We run ski hire shops in several resorts. Many customers with tired or painful knees stop early, so we want to hire out a knee exoskeleton for skiing, worn on the leg, that takes part of their weight.

1. One set holds a right leg unit, a harness with the same fitting on both hips, and a left thigh strap, so that a left unit can be added. We need 3,000 sets a year.
2. Wearers weigh up to 125 kg. A leg unit is rated for a sixth of that, 205 N between seat and boot, and its knee joint for 53 N m.
3. With the knee bent 90°, it carries at least 100 N at every leg length. Our staff can raise the support by at least 10%.
4. The knee folds to at least 130°. The wearer can turn the support off; then less than 1 N m resists. It must never let go or cut in under weight.
5. Hip to boot fixing measures 590 to 720 mm with the leg straight. Length is set without tools.
6. It is worn under ski trousers: hard parts of the leg unit at most 45 mm thick sideways, the set at most 1.4 kg.
7. It fixes to the rear of the boot cuff, a 4 mm shell, by one M4 screw through a 4.5 mm hole. What stays on the boot stands out 25 mm at most.
8. It works in snow and wet, from -25 to 40 °C, for a whole ski day. Our shops have no charging points.
9. Wearers clip it on and off at hip and boot by hand. Our workshop changes worn parts with hand tools.
10. This is a middle-priced product, to be repaired and not thrown away.
11. The maker should have, or buy in, machining, casting, moulding, sheet and wire work, sewing, printing, coating and catalogue parts.

**Design reasoning**

**What the knee has to carry**

The unit is a prop between hip and boot that wants to straighten. At 90° of bend, the knee lies 193 mm from the line between hip and boot with the rods in, and 264 mm with them out. The long leg therefore sets the torque: 100 N × 0.264 m = 26.4 N m. The strongest setting in a full squat sets the strength, 53 N m.

In that squat the lever is smallest with the upper rod out and the lower one in, 117 mm, so the line force is 53 / 0.117 = 453 N. That is more than twice the 205 N rating, and the load path has to bear it.

**Where the energy comes from**

| Option | At the brief's limits | Result |
|---|---|---|
| Motor and battery | needs daily charging and seals | no charging points |
| Gas strut | gas force falls 15% from 20 to -25 °C | loses more than the adjustment asked for |
| Torsion spring at the knee | 53 N m at 1,100 MPa needs 7.9 mm wire; 50 mm thick even at 100 mm coil diameter | over 45 mm |
| Compression spring along the thigh, pulled by a rod on a crank | on a 28 mm crank the rod's foot swings about 20 mm | doesn't fit down a 20 mm spring bore |
| The same spring, pulled by a rope over a pulley | constant lever, straight pull | chosen |

The spring stands in front of the thigh tube, not outside it, which keeps the unit thin. The rope runs at 28 mm radius, so the spring's axis is 28 mm before the pivot. The 34 mm spring tube then clears the 16 mm thigh tube by 3 mm.

**Spring and rope**

The spring has 5 mm wire, 30 mm outside diameter, 16 active coils and 24.8 N/mm, at chrome-silicon's shear modulus of 79,500 MPa. The strength sums stay on the safe side with 25.5 N/mm.

- At 90° the rope draws 44 mm. Less 5 mm of slack and plus 2.5 mm of fitted preload, that is 41.5 mm: 1,030 N × 0.028 m = 28.8 N m.
- Six millimetres more preload gives 33.0 N m, or 14% more.
- At 145° with full preload the spring is compressed 74.4 mm. At 25.5 N/mm that makes 1,896 N and 53.1 N m. Shear is 8 × 1,896 × 25 / (π × 5³) = 966 MPa before curvature correction, and the coils are 8 mm short of solid.

That is high, so the wire is chrome-silicon, peened and preset. The 3.2 mm rope breaks at 8.9 kN, 4.7 times the main spring's force. The pulley is only 17.5 rope diameters across, which costs rope life but keeps the knee small.

Preload is set by a barrel under the spring. A 2.5 mm hex key turns it through a window, and a pin shows the turns.

**Switching without a jolt**

Moving a latch under 1.0 kN takes about 310 N at a friction of 0.15 on both its faces, and would drop the wearer. So the switch only preselects. Its sprung pusher gives 8 to 13 N, too little to move a loaded latch plug. The rope's 5 mm of slack frees the plug in the last 10° before the leg is straight, and the state changes there.

When off, the pull rod slides through the piston. A light return spring of at most 26 N keeps the rope taut, and puts 0.7 N m on the knee.

**Length, and the squat on to the stop**

Each 12 mm rod slides 80 mm in its tube, under a cam clamp. Clamps set any length, where holes and pins would give steps. They hold the rods alone, since a threaded blocker under the lower rod would need two spanners at each new length. A clamp's grip, estimated at 1,000 N, is 2.2 times the line force of 453 N. Fully in, the lower rod meets the knuckle, which leaves the boot's sleeve room to lift.

The knee stops on metal at 145°. If the stop takes half of a 125 kg wearer, the worst case is the lower rod out and the upper one in: the knee sees 613 N × 0.240 m = 147 N m. At its tube's mouth the lower rod lies 95 mm from the line of force. Bored right through, it would see 58 N m / 116 mm³ = 500 MPa there, plus 7 MPa from the force along the rod, and even 7075-T6, at 503 MPa, would begin to yield. It is therefore solid above the boot socket's spigot: 58 N m / 170 mm³ = 341 MPa, plus 3 MPa. Its bored end, nearer to the ball, sees about 200 MPa.

**Hip and boot**

A grooved plug on the upper rod clicks into a moulded connector, and a brass button frees it. At the boot, a sprung sleeve shuts an 8 mm ball into its socket. The stud's 4.6 mm neck sees 205 N × 6.3 mm / 9.6 mm³ = 135 MPa, and 300 MPa at 453 N. On the knee's stop, 613 N make it 402 MPa, which would bring cold-drawn 303 to the edge of yielding. The stud is therefore 17-4 PH stainless, aged to condition H1025, which yields at 1,000 MPa.

The seat strap's tails close with 50 × 100 mm of hook tape, estimated to hold 350 N. Each carries half of its plate's load, at most 227 N from the spring.

**Pieces at 3,000 sets a year**

| Pieces | Material | Process and what it asks |
|---|---|---|
| Knee fork, shin knuckle | aluminium A380 | die-cast; 0.6° draft, 1.5° in cored holes, 0.4 mm stock in machined bores |
| Pulley, spring tube | 6061-T6 | turned, then milled |
| Thigh and shin tubes, upper rod | 7075-T6 | turned tube, slit or marked |
| Lower rod | 7075-T6 | turned bar, bored at its foot, marked |
| Barrel, spring seat, piston, cap | 7075-T6 | turned |
| Latch plug and head | stainless 420 | machined, hardened to 50 and 46 HRC |
| Pull rod | stainless 316 | turned |
| Pivot pin, boot socket, sleeve, rod plug, cross nuts, switch pusher | stainless 303 | turned |
| Ball stud | stainless 17-4 PH | turned, then aged |
| Clamp collars | 6063-T6 | sawn from profile, milled |
| Switch housing and lever, clamp levers, connectors | PA6-GF30 | injection moulded, with draft |
| Release buttons | brass CW617N | turned |
| Strap plates | stainless spring steel 301 | cut flat |
| Thumb plates, wire loops, hip rivets, small springs | stainless 304 | cut flat, bent, turned, coiled |
| Main spring | spring steel | coiled, zinc flake |
| Liners, cuff, shin pocket, pads, thigh straps | neoprene foam | cut flat, sewn |
| Webbing, jersey, bindings, tapes | fabric | cut, sewn |

Bushes, rope, swaged rope end, screws, the smaller pins, polyurethane buffer and buckle are bought. The rope is the only cable, and there are no hoses or electric wires.

**Building it and changing the rope**

1. Barrel, seat, spring tube, thigh tube and springs go into the fork.
2. Piston, latch and pull rod follow, with the rope already swaged to the rod.
3. The switch housing slides on, and the cap clamps it.
4. Pulley, bushes and shin tube make up the knuckle, which the pivot pin joins to the fork.
5. The rope's end is laid in its slot. With the support switched on and a gauge in the knee, its nut is tightened until the piston just moves; switched off, the piston would stay still and the nut would go too far.
6. The rods go into their tubes, whose clamps are already on. Last comes the wrap, which opens on hook and loop.

For a new rope, the pivot pin comes out, held by a 6 mm hex key. The cap has holes for a face spanner, and pull rod and latch head have flats for 5 and 11 mm spanners.

The gauge is a 5.5 mm strip, slipped in from the front beside the rope, between knuckle and stop pin. It holds the knee at 5 / 28 rad = 10.2° of bend, where the rope has just used up its 5 mm of slack: 33.5 mm × (sin 29.2° - sin 19°) = 5.5 mm. The switch housing hides the piston itself, but just below the housing the main spring's upper coils show in the spring tube's slot, and they sink with the piston.

For new knee bushes, the workshop's kit also holds an M11 × 1 tap, a puller screw with a sleeve that goes over the bush's flange, and an M8 drawbolt with stepped collars. One old bush is tapped and drawn out; the drawbolt then pushes out the other, and draws in the new ones. If a bush's 1 mm wall yields at 250 MPa, it presses on its seat with 250 × 1 / 6 = 42 MPa at most. At a friction of 0.2 it moves at 42 × π × 12 × 6 × 0.2 = 1.9 kN, and an M8 bolt of class 8.8 bears 21 kN. The 0.5 mm of wall left under the thread sees 105 MPa.

**Check against the brief**

| Need | Verdict |
|---|---|
| Set contents, 3,000 a year | met; the processes suit the volume |
| 205 N | the stud's neck, in aged 17-4 PH, holds by calculation, even at the 613 N of the stop; connector, strap closure and clamp grip, estimated at 1,000 N, to be tested |
| 53 N m | rods (about 170 MPa) and rope hold; castings and main spring to be tested in fatigue |
| 100 N at 90° | not shown yet: 109 N on the longest leg, before friction and the spring's tolerance; that tolerance must be agreed with the spring maker, and the support measured |
| 10% more support | met: 14% |
| 130° of bend | met: 145° |
| Under 1 N m when off | 0.7 N m from the return spring; friction to be tested |
| No change under weight | the latch by design, to be tested; a rope worn until it parts, or a clamp that slips, would let go |
| 590 to 720 mm, no tools | met: 576 to 733 mm, set by two clamps that need no tools |
| 45 mm thick | met: 40 mm, from clamp lever to fork |
| 1.4 kg | estimated at 1.05 to 1.2 kg; to be weighed |
| Boot fixing, 25 mm | met: M4, 22.5 mm |
| Snow, -25 to 40 °C | missed while packed snow can block the switch; cold grease and open drains to be tested |
| Whole day, no charging | met: the wearer winds the spring |
| On and off by hand | met: the button is pressed 1.35 mm, and the sleeve lifted 7 mm against 12 N at most |
| Hand-tool service | met for the rope; for the knee bushes, the kit's screw puller and drawbolt replace a press by calculation, to be tried |
| Maker's processes | the brief's list covers the pieces except for extruding the collars' profile, hardening, ageing, shot-peening and rope swaging, which must be bought in |
| Cost | not costed; pieces and assembly must be priced at 3,000 sets a year |

Weak spots, and what must change:

- The rope is estimated to last 60 to 80 days of use, so a busy set needs more than one in a season. It must be changed well before the shortest life found by bending ropes to failure over this pulley.
- With the rope's nut at its tight end, the spring is only 5 mm short of solid and the knee sees 55 N m. The gauge sets the full 5 mm of slack, which keeps it at 53, so no rope may be fitted without it.
- The end stop is rigid, and the unit gives no protection in a fall. The lower rod and the stud's neck bear half of the heaviest wearer's weight on it; tubes, castings, hip connector, strap closure and boot socket have to be worked out for the same load.
- There are no seals, so packed snow can block the switch. The wrap's hood must cover it in coated cloth, with the lever worked through it. The cover's cut, its closure round the spring tube and the room for the lever's swing have to be worked out.

The model that follows has no switch cover yet, and only its lower rod and stud are sized for the stop. Next:

1. Wear out ropes on a rig and fix their hire days.
2. Work out the rest of the leg for the stop, and test the clamps' grip wet and cold.
3. Sew the switch cover and try it in freezing slush.
4. Try the bush tools on worn knees.

Release waits for all four, and for the tests, prices and suppliers still open in the table above.

design.py (build123d, millimetres) builds the pieces and their assembly, and ends with product, the parts list, where each made piece names the folder of its shop programs. Its other words: bodies: what moves as one, the first standing still; joins: how the copies of a body hold; joints: a tree, each at 0 in the pose drawn; flexible: thin and springy; stops: copies that meet at the end of a range; couples: gears, screws, belts and cables; followers: pushed along until they touch; springs: their two ends; cables: drawn only; order: each copy with the way it comes from, and how far; show: about six seconds of the product at work; stands: false if it is held, hung or bolted down; mounted: what a wall, door or bench holds; slings: cloth or cord fast to two bodies; in_place: wound, tied or threaded where it sits; yearly: how many are made in a year; spec: the ratings, loads, sizes and flows of such a product; turn: leaves its place by turning; aside: pushed off its place meanwhile; drives: what moves each axis. Part 1 of 3:

FILE: design.py
"""Ski-Mojo spring knee exoskeleton: the right leg unit in its wrap, the seat harness and the left thigh strap.

The unit's frame has its origin on the knee pivot, Z up the thigh, X forward and Y toward the other leg.
"""
import math

from build123d import *


# ---- Pose
KNEE_AT = (4.6, -164, 183)
LEG_LEAN, THIGH_ANGLE = 5, 22.5
KNEE_BENT, KNEE_RANGE = 43, 145  # the wearer can squat on his heels before the knee meets its stop
SHIN_OFFSET, SHIN_X = 19, 14.5  # the shin tube points to the back of the boot, and is set before the pivot, so that it folds up behind the fork
ANCHOR_TURN = 12  # the rope's terminal leans away from the shin tube, to leave room for a socket on its nut
HIP_RANGE = (-60, 50)  # the plate swivels until the seat strap hangs in line with the load
SWITCH_SWING = 20
DRAFT, CORE_DRAFT = 0.6, 1.5
RIDGE = 0.04  # the ridges of a grooved pin are drawn as this much on its diameter

# ---- Knee hinge
PULLEY_PITCH, PULLEY_D, PULLEY_W, ROPE_D, GROOVE_R, GROOVE_FLARE = 28, 59.4, 6.3, 3.2, 1.85, 0.25  # groove and swage take 1/8 inch rope at its largest, 3.53
PULLEY_HOLES, PULLEY_HOLE_D, PULLEY_HOLE_R, PULLEY_HOLE_START, PULLEY_HOLE_STEP = 4, 8, 17, 32, 37
SECTOR_FRONT, SECTOR_END, SECTOR_HUB, SECTOR_TAIL, SECTOR_FILLET = 1.5, 170, 10.5, (2, 8), 6  # the rim goes only as far as the rope lies on it
PIVOT_D, PIVOT_PLAY, PIVOT_HEAD_D, PIVOT_HEAD_H = 10, 0.03, 15, 1.5
BUSH_D, BUSH_L, BUSH_FLANGE_D, BUSH_FLANGE_H, BUSH_R = 12, 7, 18, 1, 1  # GGB BB1007DUB; the seats are chamfered for the radius under its flange
STOP_D, STOP_X, STOP_L = 5, 33.5, 22  # the stop pin also keeps the rope in its groove
FORK_HALF, FORK_GAP, FORK_FACE, FORK_HUB, FORK_NOSE = 11.3, 7.35, 10.5, 12, 6.5
FORK_REAR, FORK_FRONT, FORK_ROOF, FORK_FLOOR, FORK_PARTING, FORK_DECK, FORK_ARCH = -12.4, 40, 26, 30, 33, 35, 30.8
FORK_POCKET_D, FORK_POCKET_AT, FORK_POCKET_FLOOR = 20, (20, 11), 9.1  # blind, so that fingers and grit stay out
RING_D, RING_SEAT, RING_TOP, RING_FLAT, RING_THREAD_L = 38.6, 47.5, 62, 18.3, 12.5
RIB_W, RIB_TOP, RIB_FACE, TUBE_SCREW_D, TUBE_SCREW_L, TUBE_SCREW_Z = 7, 60, 21.8, 3, 6, 56  # a screw through the ring keys the spring tube, with the switch forward
THIGH_SOCKET_D, THIGH_SOCKET_X, THIGH_SEAT, THIGH_SOCKET_TOP = 23, -0.5, 36, 70
WINDOW_W, WINDOW_H, WINDOW_DEPTH, PIN_SLOT_W, MARKS, MARK_L, MARK_W, MARK_DEPTH = 24, 4, 9, 2.5, 5, 3, 1, 0.3
KNUCKLE_HALF, KNUCKLE_GAP, KNUCKLE_FACE, KNUCKLE_HUB, KNUCKLE_HEEL = 7, 3.15, 6.4, 10.7, 3.1
KNUCKLE_FLOOR, KNUCKLE_PARTING, CHEEK_HOLE_D, KNUCKLE_HOLE_AT = -27, -35, 20, (21, -12)
ANCHOR_FACE, ANCHOR_REAR, ANCHOR_FRONT = -40, 23, 36.5  # along and across the terminal
SHIN_SOCKET_D, SHIN_SOCKET_TOP, SHIN_SEAT, SHIN_SOCKET_END, SHIN_CORE_END = 22.4, -32, -36, -68, -32.5
TERMINAL_TOP, TERMINAL_AF, TERMINAL_BARREL, TERMINAL_THREAD, TERMINAL_L = -6, 6, 30, 6, 47  # crimped to a hexagon, which can't turn between the knuckle's cheeks
ROPE_WASHER_D, ROPE_WASHER_T, ANCHOR_DEPTH, ROPE_NUT_AF, ROPE_NUT_H = 12, 1.6, 1, 10, 5.2  # ISO 7089 and ISO 7040, M6
LABEL_W, LABEL_T = 8, 0.2
CAST_STOCK, CAST_FILLET, SPOT_D, HEAD_SPOT_D, PILOT_HOLE, DRAIN_D = 0.4, 0.5, 19, 16, 10, 4
WEB_FILLET, ROOT_FILLET = 3, 1.5  # where the tubes' sockets hand on the knee's torque: to the fork's ring, and to the knuckle's cheeks

# ---- Spring drive, sized with the leg straight
# Threads, bores, springs and latch get a water-repellent grease that stays soft at -40 C
SPRING_X = PULLEY_PITCH
SPRING_TUBE_D, SPRING_BORE, SPRING_TUBE_TOP, FINE_PITCH = 34, 31, 231, 1
TUBE_NOSE_D, TUBE_NOSE_L, WAIST_D, WAIST_Z = 32.7, 2.5, 33, (66, 170)
KEY_D, KEY_L, KEY_SEAT, KEY_SLOT_W = 2, 6, 14.7, 4.2  # ISO 4762 M2: its head seats on the piston and runs in the tube's slot, and its tip is the plug's stop
PUSHER_SLOT_W, PUSHER_RISE, NOTCH_W = 4.2, 1.6, 3
CAP_THREAD, CAP_THREAD_L, CAP_RELIEF_D, CAP_BORE, CAP_D, CAP_FLANGE = 32, 6.5, 30.6, 28, 37, 2
CAP_HOLES, CAP_HOLE_D, CAP_HOLE_L, CAP_HOLE_R = 4, 4, 2, 10  # for a face spanner, from above
BUFFER_H, BUFFER_BORE, BUFFER_GIVE = 8, 15, 3.5  # if the rope parts, buffer, cap and both threads of the tube catch the spring; they bear 20 kN
SLIDER_D = 30.7  # seat and piston
THRUST_D, THRUST_T = 18, 0.5
BARREL_D, BARREL_H, BARREL_THREAD, BARREL_PITCH, BARREL_TOP, BARREL_HOLES, KEY_HOLE_D, KEY_HOLE_L = 28, 5.5, 14, 1.5, 23, 6, 3, 6
PILOT_L, RELIEF_D, RELIEF_L, RETURN_SEAT, RETURN_BORE, STEM_BORE = 2.5, 11.8, 2.5, 4, 9.7, 7.2
GUIDE_D, GUIDE_TOP = 11.5, 56  # a sleeve on the barrel's stem keeps the return spring straight up to the pull rod
SEAT_FLANGE, SEAT_H, SPIGOT_D = 4, 11, 18.8
INDICATOR_D, INDICATOR_L, PIN_HOLE = 2, 8, 2.05
PRELOAD_TURNS = 4
MAIN_SPRING = dict(wire=5, outer=30, coils=16, free=172.5, fitted=170)  # 25.5 N/mm: 30 to 34 N m at 90 degrees; 53 at most, with 965 MPa and 8 mm short of solid
RETURN_SPRING = dict(wire=0.9, outer=9.2, coils=54, free=234)  # 13 to 26 N
LATCH_SPRING = dict(wire=0.45, outer=4.6, coils=6, free=10.8)  # 3.9 to 5.3 N
PISTON_H, PISTON_SKIRT, CROWN_D, PISTON_TAIL_D, PISTON_TAIL, PISTON_BORE, LEAD_IN = 14, 8.7, 24.7, 16, 60, 13.2, 0.6  # the head never leaves the tail
PLUG_W, PLUG_T, PLUG_EDGE, PLUG_PLAY, PLUG_LEVEL, PLUG_HOLE, PLUG_SHIFT, PLUG_R = 20, 5, 2.4, 0.2, 5.6, 13.4, 1.6, 15.3
PLUG_REAR = -9.5  # at the end of its slot, the plug's hole is in line with the head
PLUG_POCKET_D, PLUG_POCKET_END = 5, -14
HEAD_D, HEAD_RIM, HEAD_H, HEAD_CONE, NECK_D, NECK_L, NECK_R, HEAD_RAMP, HEAD_BODY, HEAD_THREAD_L = 13, 1.5, 8.5, 15, 9, 11.5, 0.6, 5, 22, 8.5  # 155 MPa in the neck
HEAD_EDGE = 0.4  # switched off, this chamfer under the rim leads the head down past the edges of plug and piston
PULL_ROD_D, PULL_ROD_L, PULL_ROD_THREAD_L, SWAGE_D, SWAGE_L, SWAGE_LEAD_IN = 6, 96, 10, 3.6, 28, 0.3
HEAD_AF, PULL_ROD_AF, PULL_ROD_FLATS = 11, 5, (76, 84)  # for two spanners
SLACK = 5  # the head stands this far off the plug at straight, so that the switch acts in the last 10 degrees

# ---- Switch
HOUSING_D, HOUSING_END, HOUSING_WALL, LID_T = 38, 201, 2.5, 2
RING_GROOVES, RING_GROOVE_Z, RING_GROOVE_PITCH, RING_GROOVE_W, RING_GROOVE_DEPTH = 3, 177, 10, 2, 0.4
POD_HALF, POD_GAP, POD_FRONT, POD_TOP, POD_R, POD_FLOOR, POD_END = 8.4, 5.3, 62, 203.5, 6, 182.7, 163
SWITCH_X, SWITCH_Z, SWITCH_PIN_D = 53, 196, 3
LEVER_W, LEVER_WEB, LEVER_STEM, LEVER_HUB, LEVER_TAIL, LEVER_TAIL_ARC = 10, 4.5, 3.9, 4.3, 13, (-102, 41)
PADDLE_AT, PADDLE_R, PADDLE_ROOT, PADDLE_HOLLOW, PADDLE_WALL = (4.5, 18.8), 8.5, -6, 6.1, 2
PUSHER_D, PUSHER_COLLAR, PUSHER_NOSE_D, PUSHER_BODY, PUSHER_BOSS = 5.6, 1.5, 3.5, 7.5, 4.5
PUSHER_STEM_D, PUSHER_STEM_L, PUSHER_PLAY, PUSHER_FLOOR, PUSHER_STROKE = 2.5, 12.4, 0.2, 4.5, 2.7  # the stem's end is its stop
OVERTRAVEL = 0.7  # flipped up, the lever leaves the pusher pressed in this far, with the plug on its stop
PUSHER_SPRING = dict(wire=0.6, outer=5.5, coils=6, free=14.2)  # 8.4 to 12.7 N
CLIP_GROOVE, CLIP_D, CLIP_T = 1.9, 4.5, 0.5  # DIN 6799
DETENT_BALL, DETENT_DEPTH, DETENT_SEAT, DETENT_DRAIN = 4.5, 1.2, 166, 2
NOTCH_FLANKS, NOTCH_ROOT = (50, 40), 0.8  # off and on: the ball bears on the flanks of a V, clear of its edges
DETENT_SPRING = dict(wire=0.8, outer=4.4, coils=12, free=18.6)  # 28 N holds the lever off with 0.47 N m before friction; the piston's crown turns it with 0.29 at most

# ---- Telescopic rods and their clamps
ROD_D, ROD_BORE, TUBE_D, TUBE_BORE, GLUE_GAP = 12, 9, 16, 12.2, 0.1
SLIT_W, TUBE_SLIT_W, SLIT_L, TICK_PITCH, ROD_EDGE = 1.6, 2, 28, 10, 0.2
UPPER_TRAVEL, UPPER_CLAMP_Z, UPPER_ROD_TOP, UPPER_ROD_L = 80, 288, 323, 146
LOWER_TRAVEL, LOWER_CLAMP_Z, LOWER_ROD_END = 80, -155, -176
COLLAR_L, COLLAR_R, COLLAR_EAR, COLLAR_FLAT, COLLAR_BACK, TUBE_PROUD = 20, 10.5, 20, 10, 7, 1
COLLAR_BORE = TUBE_D + 0.05  # the collar bears on the tube alone, and closes its two halves on the rod
SPRING_PIN_D, SPRING_PIN_L = 2, 4  # ISO 8752: it keeps each collar on its tube, and keys the boot sleeve
CLAMP_SCREW_X, CLAMP_SCREW_L, CLAMP_SCREW_HOLE = 12, 25, 4.5
CAM_R, CAM_THROW, CAM_W, CAM_SLOT, CAM_LEVER_L, CAM_SWING, CROSS_NUT_D = 5.8, 0.6, 14, 4.6, 27, 185, 8
SADDLE_R, SADDLE_DEPTH = 6, 0.7  # the cam beds in a hollow of the collar
HEEL_Z, CAM_TIP = (-10, -7.8), (1.6, 4.6)

# ---- Boot socket and stud
BALL_Z, BALL_D, BALL_OFFSET, STUD_TURN = -200, 8, 2.8, 30
SOCKET_HEAD_D, SOCKET_HEAD_TOP, SOCKET_TIP, SOCKET_SHANK_D, SOCKET_SPIGOT_L, PLUG_SPIGOT_L = 12.6, 8.5, -6.5, 9.6, 20, 10
SLEEVE_D, SLEEVE_BORE, SLEEVE_L, SLEEVE_END, SLEEVE_FLANGE, SLEEVE_SLOT, SLEEVE_SLOT_Z, SLEEVE_TRAVEL = 15, 12.8, 29, -2.5, 1.5, 6.8, 0.8, 7
SLEEVE_PIN_Z, SLEEVE_KEYWAY = 6.6, 2.2
SLEEVE_SPRING = dict(wire=0.8, outer=11.6, coils=3, free=20)  # 6 to 12 N
STUD_NECK_D, STUD_CONE, STUD_HEX, STUD_L, STUD_AF = 4.6, 6.3, 12, 17, 10  # 10 mm spanner, M4 screw through the boot cuff
BOOT_SHELL, STUD_WASHER_D, STUD_WASHER_T, STUD_SCREW_L, BALL_SWING = 4, 15, 1.5, 12, 14  # the wearer's boot shell lies between the two washers, and sees 12 MPa

# ---- Hip connector, about its rivet
HIP_Z = 379
RIVET_D, RIVET_HEAD_D, RIVET_HEAD_H, RIVET_PLAY = 6, 10.5, 3.6, 0.2
TENON_D, TENON_HEAD = 4.5, (7, 5.5, 1.2)  # the plate is riveted fast on the shoulder, and the connector turns on the shank
CONNECTOR_OUTLINE = [(8, 23), (8.5, 6), (11.5, -19), (9.5, -29), (12.5, -37), (12.5, -47), (10, -55), (9.8, -80)]  # half width, height
CONNECTOR_FACE, CONNECTOR_RIM, CONNECTOR_BOSS, CONNECTOR_WALL = 6, 4, 7.8, 2.5
BUTTON_Z = -47
ROD_SEAT, CATCH_END, HOLLOW_END = -54, -35, -52  # the catch and the button behind the thumb plate
ROD_LEAD_IN = 1.2  # on the socket's mouth and on the plug's flange
BUTTON_D, BUTTON_STEM_D, BUTTON_PEG_D, BUTTON_SHIFT, BUTTON_WEB, BUTTON_SEAT, BUTTON_PLINTH = 9, 4, 2.9, 1.35, 5.7, 7.6, 12.8
THUMB_L, THUMB_W, THUMB_T, THUMB_Y = 27, 9.5, 1.5, 12.3
BUTTON_SPRING = dict(wire=0.5, outer=6, coils=3, free=8.3)
CATCH_D, CATCH_NECK_D, CATCH_HOLE, CATCH_BORE = 6, 4, 6.8, 7  # the catch stands free in its bore, and the rod's socket takes the bending
LOOP_WIRE, LOOP_TOP, LOOP_BOTTOM, LOOP_R = 3, (13, 9.5), (20, -22), 4
LOOP_ENDS, LOOP_HEAD = (-8.5, -11.3), (4.2, 3.4, 0.7)
PLATE_T, PLATE_SLOT_X, PLATE_SLOT_W, PLATE_BAR, PLATE_EYE = 2, -21, 6, 5, 15

# ---- Neoprene and webbing. A run is a start, a heading and its steps: a length, or a radius and the angle turned.
NEOPRENE, WEBBING, JERSEY, ROD_LOOP_T, TAB_T = 4, 1.5, 1.2, 3, 1
WRAP_X, WRAP_Z = 4, 12  # wrap and harness are laid out from a point this far before and above the knee pivot
BODY_MIDDLE = 192  # the left hip mirrors the right
LINER_RUN = ((-66.6, 36.8), -35, [(90, 35), 30, (68, 72)])
LINER_OUTLINE = [(-36, 262), (-26, 281), (2, 287), (27, 288), (50, 283), (62, 270), (69, 255), (73.5, 230), (74.5, 199), (72.5, 145), (69.5, 94), (65, 40), (53, -5), (35, -37),
                 (17, -45), (-13, -34), (-36, -22), (-35, 5), (-28, 32), (-33, 47), (-45, 51), (-49, 61), (-37, 76), (-32, 98), (-29, 163), (-36, 230)]
PAD_RUN = ((-84.7, 50.7), -55, [30, (25, 55), 62, (88, 62)])
PAD_OUTLINE = [(-38, 285), (-12, 289.5), (25, 290.5), (55, 291), (68, 297), (80, 312), (85.5, 334), (84, 364), (80, 387), (72, 410), (62, 423), (50, 430), (27, 431),
               (2, 428), (-45, 411), (-66, 398), (-74, 372), (-64, 338), (-51, 304)]
BINDING_W, BINDING_T, BINDING_END, HEM_W = 7, 1, 195, 10  # the binding tape is a facing cut to the edge, without its stitches
CUFF_AT, CUFF_PITCH, CUFF_HEM_TILT, CUFF_R, CUFF_GAP = (-83, 68, -97), 47, 11, 55, 2  # about the calf, which lies wholly inboard of the shin member
SHIN_POCKET_AT, SHIN_POCKET_R, SHIN_POCKET_END, SHIN_POCKET_SEAM = (-3.5, -47.5), 43.5, 17, 19
SHIN_STRAP_W, SHIN_STRAP_Z = 38, 39
SHIN_TAB_AT, SHIN_TAB_ARC = 20, 110  # across the gap in cuff and strap; it lets them out by 50 mm
ROD_LOOP_RUN, ROD_LOOP_W, ROD_LOOP_Z = ((-24, 17), 0, [6, (4.5, -90), 12.5, (9.5, 135), 33.3, (6, -30), 7]), 25, 236.5
SHIN_LOOP_RUN, SHIN_LOOP_W, SHIN_LOOP_Z, SHIN_LOOP_TURN = ((-17.7, 15.1), -15, [7, (3, -75), 10.4, (8.75, 180), 10.4, (3, -75), 7]), 20, -95, -15
HOOD_RUN, HOOD_TOP = ((-27.5, 19), -62, [29, (22, 42), 17, (30, 28), 6]), 224
POCKET_Y, POCKET_TURN, POCKET_TILT, POCKET_MOUTH, POCKET_SEAM = 27.5, 13, 23, 167, -40  # each of its edges lies in a plane
POCKET_ROWS = [(-44, 0, 56, 55.5, 50, 45, 43, 43.5, 46), (-25, 2, 49.5, 50.5, 48, 47, 47.5, 48, 52), (-8, 3, 43, 45, 47.5, 49.5, 52, 52, 55), (15, 0, 41, 47, 51.5, 53, 55.5, 53, 52.5),
               (45, -6, 43, 48, 51, 54.5, 54, 51, 57), (75, -20, 45, 44, 46.5, 52.5, 53, 51.5, 60.5), (105, -33, 44, 42.5, 45.5, 50.5, 51, 52.5, 63),
               (135, -46, 43, 43, 45.5, 50.5, 53.5, 55.5, 64.5), (171, -60, 45, 45.5, 48, 52.5, 65, 63.5, 61.5)]
RIGHT_THIGH = dict(at=(24, 87, 88), tilt=(-4.4, -3.4), low=66, high=73, wide=96, strap=(-26, 197), tab=(-52, -11))
REAR_TAB_AT, REAR_TAB_ENDS, REAR_TAB_FOLD, REAR_TAB_SLANT = 190, (-9, 73), 44, 17  # it leaves the strap at this angle, and folds on to the pocket
REAR_TAB_RUN = ((TAB_T / 2, -65), 90, [60, (30, 18.5), 80])
LEFT_THIGH = dict(at=(107, 275, 99), tilt=(6, -11), low=67, high=74, wide=94, strap=(110.5, 469.5), tab=(90, 130))
SEAT_STRAP_W, SEAT_LINER_W, SEAT_HOOK_W, FRONT_STRAP_W = 50, 70, 20, 25
TAIL_HOOK_L = 100  # 50 cm2 of hook tape bear 350 N in shear, and the tail carries half of the load on its plate
SEAT_TAIL = [TAIL_HOOK_L + 1.4, (34.25, 55), 14.85, (2.75, 180), 7.3]  # from its end, through the plate's slot
SEAT_STRAP_HALF = ((-130.8, 103.9), -55, [*SEAT_TAIL, 10, (28.75, -55), TAIL_HOOK_L, (60, -35)])  # behind the wearer
SEAT_LINER_HALF = ((-88.2, 55.7), 125, [64, (56.25, -35)])
FRONT_AT, FRONT_TILT, BUCKLE_AT, BUCKLE_L, BUCKLE_W, BUCKLE_T, BUCKLE_BAR = (130, 130, 347), 9, (3.8, 78), 40, 32, 10, 3
RIGHT_FRONT_RUN = ((13.6, 12.75), 0, [2, (90.75, 55), 47, (76, 35), 25])
ADJUSTER_RUN = ((1.5, 6), 90, [72, (2.3, -180), 160])
LEFT_FRONT_RUN = ((1.5, 136), -90, [18, (2.3, 180), 37.5, (45, 55), 61, (90.75, 12), 2])

# ---- Places that follow from the sizes
STROKE_PER_DEGREE = math.radians(PULLEY_PITCH)
ROD_DROP = KNEE_BENT * STROKE_PER_DEGREE
PISTON_DROP = ROD_DROP - SLACK
BARREL_Z = FORK_FLOOR + THRUST_T
SEAT_Z = BARREL_Z + BARREL_H
PISTON_Z = SEAT_Z + SEAT_FLANGE + MAIN_SPRING["fitted"]
PLUG_Z = PISTON_Z + PLUG_LEVEL
HEAD_Z = PLUG_Z + PLUG_T / 2 + SLACK
BUFFER_Z = PISTON_Z + PISTON_H
PULL_ROD_Z = HEAD_Z - ROD_DROP - HEAD_BODY + HEAD_THREAD_L - 1 - PULL_ROD_L
PRELOAD_TRAVEL = PRELOAD_TURNS * BARREL_PITCH
INDICATOR_Z = SEAT_Z + SEAT_FLANGE / 2
FULL_DROP = KNEE_RANGE * STROKE_PER_DEGREE - SLACK
STOP_FACE = STOP_X * math.sin(math.radians(SHIN_OFFSET)) - STOP_D / 2
KNUCKLE_BACK = math.degrees(math.atan2(KNUCKLE_PARTING, KNUCKLE_HEEL) - math.acos(KNUCKLE_HUB / math.hypot(KNUCKLE_PARTING, KNUCKLE_HEEL)))  # the way that it faces
ANCHOR_Z = ANCHOR_FACE + ANCHOR_DEPTH
TUBE_FOOT = RING_SEAT + FINE_PITCH / 2  # screwed home, and backed off by less than a turn to its key
PLATE_Y = CONNECTOR_BOSS + RIVET_PLAY
SEAT_LEVEL = HIP_Z - WRAP_Z
LID_FRONT = SPRING_X + HOUSING_D / 2
TUBE_END = COLLAR_L / 2 + TUBE_PROUD  # from the middle of its clamp
THIGH_TUBE_L = UPPER_CLAMP_Z + TUBE_END - THIGH_SEAT
SHIN_TUBE_L = SHIN_SEAT - LOWER_CLAMP_Z + TUBE_END
LOWER_ROD_TOP = SHIN_SEAT  # fully in, the rod meets the knuckle, and the boot's sleeve still has room to lift
LOWER_ROD_L = LOWER_ROD_TOP - LOWER_ROD_END
DETENT_Z = SWITCH_Z - LEVER_TAIL + DETENT_DEPTH - DETENT_BALL / 2
CAM_Y = COLLAR_FLAT - SADDLE_DEPTH + CAM_R + CAM_THROW
SADDLE_X = CLAMP_SCREW_X - CAM_W / 2
MAIN_SPRING["drawn"] = MAIN_SPRING["fitted"] - PISTON_DROP
RETURN_SPRING["drawn"] = HEAD_Z - HEAD_BODY - ROD_DROP - BARREL_Z - RETURN_SEAT
LATCH_SPRING["drawn"] = PLUG_REAR + PLUG_SHIFT - PLUG_POCKET_END
DETENT_SPRING["drawn"] = DETENT_Z - DETENT_SEAT - 1.76  # the ball sinks into the end coil
PUSHER_TIP = SPRING_X + PLUG_R - PLUG_SHIFT - OVERTRAVEL - SWITCH_X  # from the lever's pivot
PUSHER_SPRING["drawn"] = PUSHER_FLOOR - PUSHER_TIP - PUSHER_BODY
SLEEVE_SPRING["drawn"] = LOWER_ROD_END - BALL_Z - SOCKET_HEAD_TOP - SLEEVE_FLANGE
BUTTON_SPRING["drawn"] = THUMB_Y - BUTTON_SEAT
SLOPE = math.tan(math.radians(DRAFT))
UP = (Align.CENTER, Align.CENTER, Align.MIN)
DOWN = (Align.CENTER, Align.CENTER, Align.MAX)
OUTWARD, INWARD, FORWARD, FLIP = Rot(90, 0, 0), Rot(-90, 0, 0), Rot(0, 90, 0), Rot(0, 180, 0)  # where a piece's own Z points


def half_section(points):
    """A turned outline from (diameter, z) points; a third number is the radius of the arc that leads to the point."""
    with BuildSketch(Plane.XZ) as sketch:
        with BuildLine():
            for a, b in zip(points, [*points[1:], points[0][:2]]):
                start, end = (a[0] / 2, a[1]), (b[0] / 2, b[1])
                if len(b) > 2:
                    RadiusArc(start, end, b[2])
                elif start != end:
                    Line(start, end)
        make_face()
    return sketch.sketch


def turned(outside, inside=None):
    """A round piece: both outlines run from low z to high."""
    inside = inside or [(0, outside[0][1]), (0, outside[-1][1])]
    with BuildPart() as part:
        revolve(half_section([*outside, *inside[::-1]]), Axis.Z)
    return part.part


def bar(d, low, high, edge=0.3):
    return [(d - 2 * edge, low), (d, low + edge), (d, high - edge), (d - 2 * edge, high)]


def drilled(d, depth):
    """Length of a hole with the point of a 140 degree drill."""
    return depth + d / 2 * math.tan(math.radians(20))


def belt_spans(circles):
    """The angle at which a belt leaves each circle (x, y, radius) for the next, counter-clockwise."""
    return [math.atan2(b[1] - a[1], b[0] - a[0]) - math.acos((a[2] - b[2]) / math.dist(a[:2], b[:2])) for a, b in zip(circles, [*circles[1:], circles[0]])]


def belt(plane, *circles):
    """The outline that a belt takes round the circles."""
    spans = belt_spans(circles)
    with BuildSketch(plane) as sketch:
        with BuildLine():
            for k, (x, y, r) in enumerate(circles):
                start, turn = spans[k - 1], (spans[k] - spans[k - 1]) % math.tau
                ThreePointArc(*[(x + r * math.cos(start + f * turn), y + r * math.sin(start + f * turn)) for f in (0, 0.5, 1)])
                Line(*[(u + s * math.cos(spans[k]), v + s * math.sin(spans[k])) for u, v, s in (circles[k], circles[(k + 1) % len(circles)])])
        make_face()
    return sketch.sketch


def make_spring(spring):
    return turned([(spring["outer"], 0), (spring["outer"], spring["drawn"])], [(spring["outer"] - 2 * spring["wire"], z) for z in (0, spring["drawn"])])


# ---- Knee hinge

def core_pin(d, depth):
    """A cored hole, from its mouth down."""
    with BuildPart() as pin:
        Cone(d / 2 - depth * math.tan(math.radians(CORE_DRAFT)), d / 2, depth, align=DOWN)
        fillet(pin.edges().sort_by(Axis.Z)[0], CAST_FILLET)
    return pin.part


def fork_casting():
    """The fork as it leaves the die, with stock in its bores."""
    with BuildPart() as fork:
        parting = Plane.XY.offset(FORK_PARTING)
        with BuildSketch(parting):
            with Locations(((FORK_REAR + FORK_FRONT) / 2, 0)):
                RectangleRounded(FORK_FRONT - FORK_REAR, 2 * FORK_HALF, 2)
        extrude(amount=-FORK_PARTING - FORK_HUB - 1, taper=DRAFT)
        cheek = belt(Plane.XZ, (0, 0, FORK_HUB - 0.1), (STOP_X, 0, FORK_NOSE), (FORK_FRONT - 0.6, FORK_DECK, 1), (FORK_REAR + 0.4, FORK_DECK, 1))
        extrude(cheek, FORK_HALF + 1, both=True, mode=Mode.INTERSECT)
        with BuildSketch(parting):
            with Locations(((FORK_REAR + FORK_FRONT) / 2, 0)):
                RectangleRounded(FORK_FRONT - FORK_REAR, 2 * FORK_HALF, 2)
        extrude(amount=FORK_DECK - FORK_PARTING, taper=3)
        with BuildSketch(parting) as bosses:
            for x, d in ((SPRING_X, RING_D), (THIGH_SOCKET_X, THIGH_SOCKET_D)):
                with Locations((x, 0)):
                    Circle(d / 2)
            fillet(bosses.vertices().filter_by(lambda v: abs(v.Y) > 1), WEB_FILLET)
        extrude(amount=RING_TOP - FORK_PARTING, taper=DRAFT)
        with Locations((SPRING_X, 0, FORK_PARTING)):
            Cone(RING_D / 2 - 0.5, RING_D / 2, FORK_PARTING - FORK_ROOF, align=DOWN)
        with Locations((THIGH_SOCKET_X, 0, FORK_PARTING)):
            Cone(THIGH_SOCKET_D / 2, THIGH_SOCKET_D / 2 - (THIGH_SOCKET_TOP - FORK_PARTING) * SLOPE, THIGH_SOCKET_TOP - FORK_PARTING, align=UP)
            Cone(THIGH_SOCKET_D / 2 - 1, THIGH_SOCKET_D / 2, 3, align=DOWN)
        with BuildSketch(parting):
            with Locations((SPRING_X, 0)):
                RectangleRounded(RIB_FACE + CAST_STOCK, RIB_W, 1, align=(Align.MIN, Align.CENTER))
        extrude(amount=RIB_TOP - FORK_PARTING, taper=DRAFT)
        add(fork_gap(), mode=Mode.SUBTRACT)
        for x, d, low, high in ((SPRING_X, SPRING_BORE, FORK_FLOOR, RING_SEAT + 1), (SPRING_X, SPRING_TUBE_D - FINE_PITCH, RING_SEAT, RING_TOP), (0, TUBE_D, THIGH_SEAT, THIGH_SOCKET_TOP)):
            add(Pos(x, 0, high) * core_pin(d - 2 * CAST_STOCK, high - low - CAST_STOCK), mode=Mode.SUBTRACT)
    return fork.part


def fork_gap():
    """The room for the knuckle, arched over the pulley. The knuckle's back meets its slanted end at full bend."""
    slant = math.radians(KNUCKLE_BACK - SHIN_OFFSET - KNEE_RANGE)
    stop = [((KNUCKLE_HUB + 0.08 - z * math.sin(slant)) / math.cos(slant), z) for z in (FORK_ROOF, 40)]
    with BuildPart() as gap:
        with BuildSketch(Plane.YZ):
            Polygon(*[(side * (FORK_GAP + (FORK_PARTING - z) * SLOPE), z) for side, z in ((-1, -20), (1, -20), (1, 40), (-1, 40))], align=None)
        extrude(amount=60, both=True)
        with BuildSketch(Plane.XZ):
            Polygon((-20, -20), (55, -20), (55, FORK_ROOF), *stop, (-20, 40), align=None)
            Circle(FORK_ARCH)
        extrude(amount=20, both=True, mode=Mode.INTERSECT)
        fillet(gap.edges().filter_by(lambda e: e.center().Z > FORK_ROOF - 0.1 and abs(e.center().Y) > 1 and -19 < e.center().X < 54), CAST_FILLET)
    return gap.part


def make_knee_fork():
    with BuildPart() as fork:
        add(fork_casting())
        for x, d, low, high in ((SPRING_X, SPRING_BORE, FORK_FLOOR, RING_TOP), (SPRING_X, SPRING_TUBE_D - FINE_PITCH, RING_SEAT, RING_TOP),
                                (SPRING_X, SPRING_TUBE_D, RING_TOP - RING_THREAD_L, RING_TOP), (SPRING_X, PILOT_HOLE, FORK_ROOF - 1, RING_TOP),
                                (0, TUBE_D + GLUE_GAP, THIGH_SEAT, THIGH_SOCKET_TOP), (0, DRAIN_D, FORK_ROOF - 1, THIGH_SEAT)):
            with Locations((x, 0, low)):
                Cylinder(d / 2, high - low, align=UP, mode=Mode.SUBTRACT)
        for x, d, top in ((SPRING_X, SPRING_TUBE_D, RING_TOP), (SPRING_X, PILOT_HOLE, FORK_FLOOR), (0, TUBE_D + GLUE_GAP, THIGH_SOCKET_TOP)):
            with Locations((x, 0, top)):
                Cone(d / 2, d / 2 + 0.3, 0.3, align=DOWN, mode=Mode.SUBTRACT)
        with BuildSketch(Plane.XZ):
            Circle(PIVOT_D / 2)
            with Locations((STOP_X, 0)):
                Circle(STOP_D / 2)
        extrude(amount=FORK_HALF, both=True, mode=Mode.SUBTRACT)
        for side in (1, -1):
            with BuildSketch(Plane.XZ.offset(side * FORK_FACE)):
                Circle(HEAD_SPOT_D / 2)
            extrude(amount=side * 2, mode=Mode.SUBTRACT)
            with BuildSketch(Plane.XZ.offset(side * FORK_POCKET_FLOOR)):
                with Locations(FORK_POCKET_AT):
                    Circle(FORK_POCKET_D / 2)
            extrude(amount=side * 3, mode=Mode.SUBTRACT)
        with Locations(Location((SPRING_X + RIB_FACE, 0, TUBE_SCREW_Z), (0, 90, 0))):
            Box(2 * (RIB_TOP - TUBE_SCREW_Z), RIB_W, 1, align=UP, mode=Mode.SUBTRACT)
            Hole(TUBE_SCREW_D / 2, TUBE_SCREW_L)
        # on the outer side: the window to the barrel, and the preload scale on its flat
        with Locations((SPRING_X, -RING_FLAT - 1, RING_SEAT)):
            Box(20, 2, RING_SEAT - FORK_ROOF, align=DOWN, mode=Mode.SUBTRACT)
        with BuildSketch(Plane.XZ.offset(RING_FLAT)):
            with Locations((SPRING_X, BARREL_Z + BARREL_H / 2)):
                SlotOverall(WINDOW_W, WINDOW_H)
            with Locations((SPRING_X, INDICATOR_Z + PRELOAD_TRAVEL / 2)):
                SlotCenterToCenter(PRELOAD_TRAVEL, PIN_SLOT_W, rotation=90)
        extrude(amount=-WINDOW_DEPTH, mode=Mode.SUBTRACT)
        with BuildSketch(Plane.XZ.offset(RING_FLAT)):
            with Locations((SPRING_X, INDICATOR_Z + PRELOAD_TRAVEL / 2)):
                with GridLocations(0, BARREL_PITCH, 1, MARKS):
                    SlotOverall(PIN_SLOT_W + 2 * MARK_L, MARK_W)
        extrude(amount=-MARK_DEPTH, mode=Mode.SUBTRACT)
    return fork.part


def by_anchor(across, along=None, z=None):
    """A point of the knuckle's side, from how far it lies across the terminal, and how far along it or at what height."""
    turn = math.radians(ANCHOR_TURN)
    return ((across - z * math.sin(turn)) / math.cos(turn), z) if along is None else tuple(Vector(across, along).rotate(Axis.Z, ANCHOR_TURN))[:2]


def knuckle_gap():
    """The room for the pulley, and in front the slot into which the rope's terminal is laid."""
    low = KNUCKLE_PARTING - 1
    with BuildPart() as gap:
        with BuildSketch(Plane.YZ):
            Polygon(*[(side * (KNUCKLE_GAP + (z - KNUCKLE_PARTING) * SLOPE), z) for side, z in ((-1, low), (1, low), (1, 20), (-1, 20))], align=None)
        extrude(amount=60, both=True)
        with BuildSketch(Plane.XZ) as floor:
            Polygon((-20, KNUCKLE_FLOOR), *[by_anchor(ANCHOR_REAR, z=z) for z in (KNUCKLE_FLOOR, low)], (55, low), (55, 20), (-20, 20), align=None)
            fillet(floor.vertices().filter_by(lambda v: 0 < v.X < 40 and v.Y > low + 1), 1.5)
        extrude(amount=20, both=True, mode=Mode.INTERSECT)
        fillet(gap.edges().filter_by(lambda e: low + 0.1 < e.center().Z < KNUCKLE_FLOOR + 0.1 and abs(e.center().Y) > 1 and -19 < e.center().X < 40), CAST_FILLET)
    return gap.part


KNUCKLE_TOE = by_anchor(ANCHOR_FRONT, ANCHOR_FACE)


def knuckle_cheek():
    """Its top meets the stop pin with the leg straight, and its back the fork at full bend."""
    instep = (KNUCKLE_TOE[0] - (KNUCKLE_TOE[1] - KNUCKLE_PARTING) / math.tan(math.radians(ANCHOR_TURN)), KNUCKLE_PARTING)
    with BuildSketch(Plane.XZ) as cheek:
        Polygon(Vector(KNUCKLE_HUB, 0).rotate(Axis.Z, KNUCKLE_BACK), (KNUCKLE_HEEL, KNUCKLE_PARTING), instep, KNUCKLE_TOE, by_anchor(ANCHOR_FRONT, z=STOP_FACE), (0, STOP_FACE), align=None)
        fillet(cheek.vertices().filter_by(lambda v: v.X > 1 and v.Y > 0), 3)
        Circle(KNUCKLE_HUB)
    return cheek.sketch


def socket_root():
    """The fillet between the socket's front and the underside of the cheeks. Its foot runs out in the socket's wall."""
    foot = SHIN_SOCKET_D - 0.05
    with BuildPart() as root:
        revolve(half_section([(TUBE_D, -ROOT_FILLET), (foot, -ROOT_FILLET), (foot + 2 * ROOT_FILLET, 0, ROOT_FILLET), (TUBE_D, 0)]), Axis.Z)
        Box(SHIN_SOCKET_D, 2 * KNUCKLE_HALF, ROOT_FILLET, align=(Align.MIN, Align.CENTER, Align.MAX), mode=Mode.INTERSECT)
    return root.part


def knuckle_casting():
    """The shin knuckle as it leaves the die: two cheeks round the pulley and the rope's anchor, and the tube's socket."""
    socket = SHIN_SOCKET_D / 2
    with BuildPart() as knuckle:
        with BuildSketch(Plane.XY.offset(KNUCKLE_PARTING)):
            Rectangle(3 * ANCHOR_FRONT, 2 * KNUCKLE_HALF)
        extrude(amount=KNUCKLE_HUB + 1 - KNUCKLE_PARTING, taper=DRAFT)
        extrude(knuckle_cheek(), KNUCKLE_HALF + 1, both=True, mode=Mode.INTERSECT)
        add(knuckle_gap(), mode=Mode.SUBTRACT)
        with Locations((SHIN_X, 0, KNUCKLE_PARTING)):
            Cone(socket - (KNUCKLE_PARTING - SHIN_SOCKET_END) * SLOPE, socket, KNUCKLE_PARTING - SHIN_SOCKET_END, align=DOWN)
            Cone(socket, socket - 1, SHIN_SOCKET_TOP - KNUCKLE_PARTING, align=UP)
        add(Pos(SHIN_X, 0, KNUCKLE_PARTING) * socket_root())
        add(Pos(SHIN_X, 0, SHIN_SOCKET_END) * FLIP * core_pin(TUBE_D - 2 * CAST_STOCK, SHIN_SEAT - CAST_STOCK - SHIN_SOCKET_END), mode=Mode.SUBTRACT)
        add(Pos(SHIN_X, 0, SHIN_SEAT - 1) * FLIP * core_pin(ROD_BORE, SHIN_CORE_END - SHIN_SEAT + 1), mode=Mode.SUBTRACT)
    return knuckle.part


def make_shin_knuckle():
    with BuildPart() as knuckle:
        add(knuckle_casting())
        with Locations((SHIN_X, 0, SHIN_SOCKET_END)):
            Cylinder((TUBE_D + GLUE_GAP) / 2, SHIN_SEAT - SHIN_SOCKET_END, align=UP, mode=Mode.SUBTRACT)
            Cone((TUBE_D + GLUE_GAP) / 2 + 0.3, (TUBE_D + GLUE_GAP) / 2, 0.3, align=UP, mode=Mode.SUBTRACT)
        # the washer's recess keeps the terminal in its slot
        with Locations(Rot(0, -ANCHOR_TURN, 0) * Pos(PULLEY_PITCH, 0, ANCHOR_Z)):
            Cylinder(ROPE_WASHER_D / 2 + 0.2, 2 * ANCHOR_DEPTH, align=DOWN, mode=Mode.SUBTRACT)
        with BuildSketch(Plane.XZ):
            Circle(BUSH_D / 2)
            with Locations(KNUCKLE_HOLE_AT):
                Circle(CHEEK_HOLE_D / 2)
        extrude(amount=KNUCKLE_HALF, both=True, mode=Mode.SUBTRACT)
        for side in (OUTWARD, INWARD):
            with Locations(side * Pos(0, 0, KNUCKLE_FACE)):
                Cylinder(SPOT_D / 2, 2, align=UP, mode=Mode.SUBTRACT)
                Cone(BUSH_D / 2, BUSH_D / 2 + BUSH_R, BUSH_R, align=DOWN, mode=Mode.SUBTRACT)
    return knuckle.part


GROOVE_D = 2 * (PULLEY_PITCH - ROPE_D / 2 + GROOVE_R)  # through the centre of the groove's radius
PULLEY = [(PULLEY_D - 0.6, -PULLEY_W / 2), (PULLEY_D, 0.3 - PULLEY_W / 2), (PULLEY_D, -GROOVE_R - GROOVE_FLARE), (GROOVE_D, -GROOVE_R), (GROOVE_D - 2 * GROOVE_R, 0, GROOVE_R),
          (GROOVE_D, GROOVE_R, GROOVE_R), (PULLEY_D, GROOVE_R + GROOVE_FLARE), (PULLEY_D, PULLEY_W / 2 - 0.3), (PULLEY_D - 0.6, PULLEY_W / 2)]
PULLEY_BORE = [(BUSH_D + 0.8, -PULLEY_W / 2), (BUSH_D, 0.4 - PULLEY_W / 2), (BUSH_D, PULLEY_W / 2 - 0.4), (BUSH_D + 0.8, PULLEY_W / 2)]


def pulley_sector():
    """What is left of the turned disc. Its tail stands on the knuckle's floor, so that it lies right when the bushes go in."""
    out, foot = PULLEY_D / 2 + 10, KNUCKLE_FLOOR + 0.2
    hub, rim = Vector(-SECTOR_HUB, 0), Vector(PULLEY_D / 2, 0).rotate(Axis.Z, SECTOR_END)
    end = rim + (rim - hub).normalized() * 10
    with BuildSketch() as sector:
        Polygon(end, hub, *[(x, foot) for x in SECTOR_TAIL], (SECTOR_HUB, SECTOR_FRONT), (out, SECTOR_FRONT), (out, out), (end.X, out), align=None)
        fillet(sector.vertices().filter_by(lambda v: abs(abs(v.X) - SECTOR_HUB) < 0.01), SECTOR_FILLET)
        fillet(sector.vertices().group_by(Axis.Y)[0], 1)
    return sector.sketch


def make_pulley():
    with BuildPart() as pulley:
        revolve(half_section([*PULLEY, *PULLEY_BORE[::-1]]), Axis.Z)
        extrude(pulley_sector(), PULLEY_W, both=True, mode=Mode.INTERSECT)
        with PolarLocations(PULLEY_HOLE_R, PULLEY_HOLES, PULLEY_HOLE_START, PULLEY_HOLES * PULLEY_HOLE_STEP):
            Hole(PULLEY_HOLE_D / 2)
    return pulley.part


PIVOT_L = 2 * FORK_FACE - 0.2
PIVOT = [(PIVOT_HEAD_D - 0.8, -PIVOT_HEAD_H), (PIVOT_HEAD_D, 0.4 - PIVOT_HEAD_H), (PIVOT_HEAD_D, 0), (PIVOT_D - PIVOT_PLAY, 0),
         (PIVOT_D - PIVOT_PLAY, PIVOT_L - 0.5), (PIVOT_D - PIVOT_PLAY - 1, PIVOT_L)]
PIVOT_THREAD_L, PIVOT_BORE, PIVOT_BORE_L = 8, 6.2, 11
PIVOT_AF, PIVOT_SOCKET_L, PIVOT_MOUTH = 6.1, 4, 7.2  # a 6 mm hex key, ISO 2936, holds the pin while its screw is turned, since it comes out for each new rope


def make_pivot_pin():
    with BuildPart() as pin:
        revolve(half_section([*PIVOT, (3.3, PIVOT_L), (3.3, PIVOT_BORE_L - PIVOT_HEAD_H), (PIVOT_BORE, PIVOT_BORE_L - PIVOT_HEAD_H), (PIVOT_BORE, -PIVOT_HEAD_H)]), Axis.Z)
        with Locations((0, 0, PIVOT_L)):
            Hole(2, PIVOT_THREAD_L)
        with Locations((0, 0, -PIVOT_HEAD_H)):
            Cone(PIVOT_MOUTH / 2, PIVOT_BORE / 2, (PIVOT_MOUTH - PIVOT_BORE) / 2, align=UP, mode=Mode.SUBTRACT)
        with BuildSketch(Plane.XY.offset(-PIVOT_HEAD_H)):
            RegularPolygon(PIVOT_AF / 2, 6, major_radius=False)
        extrude(amount=PIVOT_SOCKET_L, mode=Mode.SUBTRACT)
    return pin.part


def make_bush():
    d, end = BUSH_D + 0.04, BUSH_FLANGE_H - BUSH_L
    return turned([(d - 0.5, end), (d, end + 0.6), (d, -BUSH_R), (d + 2 * BUSH_R, 0, BUSH_R), (BUSH_FLANGE_D, 0), (BUSH_FLANGE_D, BUSH_FLANGE_H)],
                  [(PIVOT_D + 0.03, z) for z in (end, BUSH_FLANGE_H)])


def make_rope_terminal():
    """A hexagonal barrel, crimped on the rope, and beyond it a solid thread."""
    with BuildPart() as terminal:
        revolve(half_section([*bar(TERMINAL_THREAD, -TERMINAL_L, 0, 0.6)[:2], (TERMINAL_THREAD, -TERMINAL_BARREL), (0, -TERMINAL_BARREL), (0, -TERMINAL_L)]), Axis.Z)
        with BuildSketch():
            RegularPolygon(TERMINAL_AF / 2, 6, major_radius=False)
        extrude(amount=-TERMINAL_BARREL)
        Hole(ROPE_D / 2, SWAGE_L)
    return terminal.part


def make_rope_nut():
    """ISO 7040 M6, with its nylon ring."""
    with BuildPart() as nut:
        with BuildSketch():
            RegularPolygon(ROPE_NUT_AF / 2, 6, major_radius=False)
        extrude(amount=ROPE_NUT_H)
        with Locations((0, 0, ROPE_NUT_H)):
            Cone(4.7, 4, 1.8, align=UP)
        Hole(TERMINAL_THREAD / 2)
    return nut.part


def make_nut_label():
    """Stuck over a flat of the rope's nut and round the knuckle's edge, it seals the setting."""
    flat, cheek, end = ROPE_NUT_AF / 2, KNUCKLE_HALF, ANCHOR_DEPTH - ROPE_WASHER_T - ROPE_NUT_H
    with BuildPart() as label:
        with BuildSketch(Plane.YZ):
            Polygon((flat, end), (flat + LABEL_T, end), (flat + LABEL_T, -2.1), (cheek + LABEL_T, -0.1), (cheek + LABEL_T, 10), (cheek - 10 * SLOPE, 10), (cheek, 0), (flat, -2), align=None)
        extrude(amount=LABEL_W / 2, both=True)
    return label.part


# ---- Spring drive

TUBE_THREAD_TOP = RING_TOP + 1
SPRING_TUBE = [(TUBE_NOSE_D - 0.6, TUBE_FOOT), (TUBE_NOSE_D, TUBE_FOOT + 0.3), (TUBE_NOSE_D, TUBE_FOOT + TUBE_NOSE_L), (SPRING_TUBE_D, TUBE_FOOT + TUBE_NOSE_L + 0.65),
               (SPRING_TUBE_D, TUBE_THREAD_TOP), *[(WAIST_D, z) for z in WAIST_Z], (SPRING_TUBE_D, WAIST_Z[1] + 3), *bar(SPRING_TUBE_D, 0, SPRING_TUBE_TOP)[2:]]
RING_GROOVE_LEVELS = [RING_GROOVE_Z + k * RING_GROOVE_PITCH for k in range(RING_GROOVES)]
KEY_SLOT = (PLUG_Z - FULL_DROP - SLACK - 1, PLUG_Z + BUFFER_GIVE)  # the key stays free at full bend, even if the rope's nut takes up all the slack
TUBE_KEY_W, TUBE_KEY_L = TUBE_SCREW_D + 0.2, FINE_PITCH + 0.4  # the slot is long enough for any start of the thread
CAP_TAP_L = CAP_THREAD_L + 1.5


def make_spring_tube():
    """In the unit's heights. Its foot screws into the fork, and is keyed there, so that the switch faces forward."""
    with BuildPart() as tube:
        revolve(half_section([*SPRING_TUBE, (SPRING_BORE, SPRING_TUBE_TOP), (SPRING_BORE, TUBE_FOOT)]), Axis.Z)
        with Locations((0, 0, SPRING_TUBE_TOP)):
            Hole(CAP_THREAD / 2, CAP_TAP_L)
        with BuildSketch(Plane.XZ):
            with Locations(*[(SPRING_TUBE_D / 2, z) for z in RING_GROOVE_LEVELS]):
                Rectangle(2 * RING_GROOVE_DEPTH, RING_GROOVE_W)
        revolve(axis=Axis.Z, mode=Mode.SUBTRACT)
        # in front, the way for the pusher's nose and the slot for the fork's screw
        with BuildSketch(Plane.YZ):
            with Locations((0, PLUG_Z + PUSHER_RISE / 2)):
                SlotCenterToCenter(PUSHER_RISE, PUSHER_SLOT_W, rotation=90)
            with Locations((0, TUBE_SCREW_Z)):
                SlotCenterToCenter(TUBE_KEY_L, TUBE_KEY_W, rotation=90)
        extrude(amount=SPRING_TUBE_D, mode=Mode.SUBTRACT)
        # against the liner, the slot for the piston's key and the notch for the housing's
        with BuildSketch(Plane.XZ):
            with Locations((0, sum(KEY_SLOT) / 2)):
                SlotCenterToCenter(KEY_SLOT[1] - KEY_SLOT[0], KEY_SLOT_W, rotation=90)
            with Locations((0, SPRING_TUBE_TOP)):
                SlotOverall(2 * NOTCH_W, NOTCH_W, rotation=90)
        extrude(amount=-SPRING_TUBE_D, mode=Mode.SUBTRACT)
    return tube.part


CAP_CEILING = BUFFER_Z + BUFFER_H - SPRING_TUBE_TOP
CAP = [(CAP_THREAD - 1.4, -CAP_THREAD_L), (CAP_THREAD, 0.7 - CAP_THREAD_L), (CAP_THREAD, 0), (CAP_RELIEF_D, 0), (CAP_RELIEF_D, LID_T), (CAP_D, LID_T),
       *bar(CAP_D, LID_T, LID_T + CAP_FLANGE, 0.5)[2:]]


def make_spring_cap():
    """From the tube's end. It shuts the spring in, and its flange clamps the switch housing."""
    with BuildPart() as cap:
        revolve(half_section([*CAP, (0, CAP[-1][1]), (0, CAP_CEILING), (CAP_BORE, CAP_CEILING), (CAP_BORE, -CAP_THREAD_L)]), Axis.Z)
        with Locations((0, 0, CAP[-1][1])), PolarLocations(CAP_HOLE_R, CAP_HOLES):
            Cylinder(CAP_HOLE_D / 2, CAP_HOLE_L, align=DOWN, mode=Mode.SUBTRACT)
    return cap.part

BARREL = [*bar(PILOT_HOLE - 0.2, -PILOT_L, 0)[:2], (PILOT_HOLE - 0.2, 0), *bar(BARREL_D, 0, BARREL_H), (RELIEF_D, BARREL_H), (RELIEF_D, BARREL_H + RELIEF_L),
          (BARREL_THREAD, BARREL_H + RELIEF_L), (BARREL_THREAD, BARREL_TOP - 1), (GUIDE_D, BARREL_TOP), *bar(GUIDE_D, 0, GUIDE_TOP, 0.2)[2:]]


def make_preload_barrel():
    with BuildPart() as barrel:
        revolve(half_section([*BARREL, (RETURN_BORE + 0.6, GUIDE_TOP), (RETURN_BORE, GUIDE_TOP - 0.3), (RETURN_BORE, RETURN_SEAT), (STEM_BORE, RETURN_SEAT), (STEM_BORE, -PILOT_L)]), Axis.Z)
        with PolarLocations(BARREL_D / 2, BARREL_HOLES):
            with Locations(Location((0, 0, BARREL_H / 2), (0, 90, 0))):
                Hole(KEY_HOLE_D / 2, KEY_HOLE_L)
    return barrel.part


SEAT = [*bar(SLIDER_D, 0, SEAT_FLANGE), (SPIGOT_D, SEAT_FLANGE), (SPIGOT_D, SEAT_H - 0.5), (SPIGOT_D - 1, SEAT_H)]
INDICATOR_DEPTH = INDICATOR_L - (RING_FLAT - 0.4 - SLIDER_D / 2)


def make_spring_seat():
    with BuildPart() as seat:
        revolve(half_section([*SEAT, (BARREL_THREAD, SEAT_H), (BARREL_THREAD, 0)]), Axis.Z)
        with Locations(Location((0, -SLIDER_D / 2, SEAT_FLANGE / 2), (90, 0, 0))):
            Hole(PIN_HOLE / 2, INDICATOR_DEPTH + 0.6)
    return seat.part


PISTON = [(PISTON_TAIL_D - 0.6, -PISTON_TAIL), (PISTON_TAIL_D, 0.3 - PISTON_TAIL), (PISTON_TAIL_D, -5), (SPIGOT_D, -3), (SPIGOT_D, 0), *bar(SLIDER_D, 0, PISTON_H, 0.5)[:2],
          (SLIDER_D, PISTON_SKIRT), (CROWN_D, PISTON_H)]
PISTON_INSIDE = [(PISTON_BORE + 2 * LEAD_IN, -PISTON_TAIL), (PISTON_BORE, LEAD_IN - PISTON_TAIL), (PISTON_BORE, PISTON_H - LEAD_IN), (PISTON_BORE + 2 * LEAD_IN, PISTON_H)]


def make_piston():
    """Its crown is a ramp, which lifts the switch's pusher on to the plug."""
    with BuildPart() as piston:
        revolve(half_section([*PISTON, *PISTON_INSIDE[::-1]]), Axis.Z)
        with BuildSketch(Plane.YZ.offset(PLUG_REAR)):
            with Locations((0, PLUG_LEVEL)):
                SlotOverall(PLUG_W + PLUG_PLAY, PLUG_T + PLUG_PLAY)
        extrude(amount=SLIDER_D, mode=Mode.SUBTRACT)
        with Locations(Location((PLUG_POCKET_END, 0, PLUG_LEVEL), (0, 90, 0))):
            Cylinder(PLUG_POCKET_D / 2, SLIDER_D, align=UP, mode=Mode.SUBTRACT)
        with Locations(Location((0, KEY_SEAT, PLUG_LEVEL), (-90, 0, 0))):
            Cylinder(KEY_SLOT_W / 2, 2, align=UP, mode=Mode.SUBTRACT)
            Hole(KEY_D / 2, KEY_L)
    return piston.part


PLUG_NOTCH = (-PLUG_SHIFT - KEY_D / 2, KEY_D / 2 + 0.6)  # its rear flank meets the key screw, with the nose just clear of the tube
NOTCH_FLOOR = KEY_SEAT - KEY_L - 0.4


def make_latch_plug():
    """A slide of round-edged flat bar, about its hole."""
    with BuildPart() as plug:
        with BuildSketch(Plane.YZ.offset(PLUG_REAR)):
            RectangleRounded(PLUG_W, PLUG_T, PLUG_EDGE)
        extrude(amount=2 * PLUG_R)
        with Locations((-PLUG_SHIFT, 0, 0)):
            Cylinder(PLUG_R, PLUG_T, mode=Mode.INTERSECT)
        with Locations(Location((0, 0, -PLUG_T / 2), (180, 0, 0))):
            CounterSinkHole(PLUG_HOLE / 2, PLUG_HOLE / 2 + LEAD_IN, counter_sink_angle=90)
        with Locations((sum(PLUG_NOTCH) / 2, NOTCH_FLOOR + 2, 0)):
            Box(PLUG_NOTCH[1] - PLUG_NOTCH[0], 4, PLUG_T, mode=Mode.SUBTRACT)
    return plug.part


HEAD_TIP_D = HEAD_D - 2 * (HEAD_H - HEAD_RIM) * math.tan(math.radians(HEAD_CONE))
HEAD = [(HEAD_D - 0.6, -HEAD_BODY), (HEAD_D, 0.3 - HEAD_BODY), (HEAD_D, -NECK_L - HEAD_RAMP), (NECK_D, -NECK_L), (NECK_D, -NECK_R), (NECK_D + 2 * NECK_R, 0, NECK_R),
        (HEAD_D - 2 * HEAD_EDGE, 0), (HEAD_D, HEAD_EDGE), (HEAD_D, HEAD_RIM), (HEAD_TIP_D, HEAD_H)]
HEAD_DRILL_D, HEAD_DRILL_L = 5, HEAD_THREAD_L + 2


def make_latch_head():
    """Both cones lead it back up through tail and plug. Rim and collar run in the piston's bore, which takes the plug's one-sided pull."""
    inside = [(PULL_ROD_D, 0), (PULL_ROD_D, HEAD_THREAD_L), (HEAD_DRILL_D, HEAD_THREAD_L), (HEAD_DRILL_D, HEAD_DRILL_L), (0, drilled(HEAD_DRILL_D, HEAD_DRILL_L))]
    with BuildPart() as head:
        revolve(half_section([*HEAD, (0, HEAD_H), *[(d, z - HEAD_BODY) for d, z in inside[::-1]]]), Axis.Z)
        with Locations(*[(0, side * (HEAD_AF / 2 + 1), -HEAD_BODY) for side in (1, -1)]):
            Box(HEAD_D, 2, HEAD_BODY - NECK_L, align=UP, mode=Mode.SUBTRACT)
    return head.part


def make_pull_rod():
    with BuildPart() as rod:
        revolve(half_section([*bar(PULL_ROD_D, 0, PULL_ROD_L, 0.5), (0, PULL_ROD_L), (0, drilled(SWAGE_D, SWAGE_L)), (SWAGE_D, SWAGE_L), (SWAGE_D, SWAGE_LEAD_IN),
                              (SWAGE_D + 2 * SWAGE_LEAD_IN, 0)]), Axis.Z)
        with Locations(*[(0, side * (PULL_ROD_AF / 2 + 1), PULL_ROD_FLATS[0]) for side in (1, -1)]):
            Box(PULL_ROD_D, 2, PULL_ROD_FLATS[1] - PULL_ROD_FLATS[0], align=UP, mode=Mode.SUBTRACT)
    return rod.part


# ---- Switch

POD_SPLIT = 1.5  # the pod's open front leans back by this much, for draft
POD_LEAN = POD_SPLIT / (SPRING_TUBE_TOP - POD_TOP)
WELL_END = DETENT_SEAT - 2


def pod_pocket():
    """The room for the lever and for its detent, which is open above and drains below."""
    with BuildPart() as pocket:
        with BuildSketch(Plane.XY.offset(POD_FLOOR)):
            with Locations((LID_FRONT, 0)):
                Rectangle(POD_FRONT - HOUSING_WALL - LID_FRONT - 0.2, 2 * POD_GAP, align=(Align.MIN, Align.CENTER))
        extrude(amount=POD_TOP - POD_FLOOR, taper=-DRAFT)
        with Locations((SWITCH_X, 0, DETENT_SEAT)):
            Cone(DETENT_BALL / 2 + 0.05, DETENT_BALL / 2 + 0.22, POD_FLOOR - DETENT_SEAT, align=UP)
            Cylinder(DETENT_DRAIN / 2, DETENT_SEAT - WELL_END, align=DOWN)
    return pocket.part
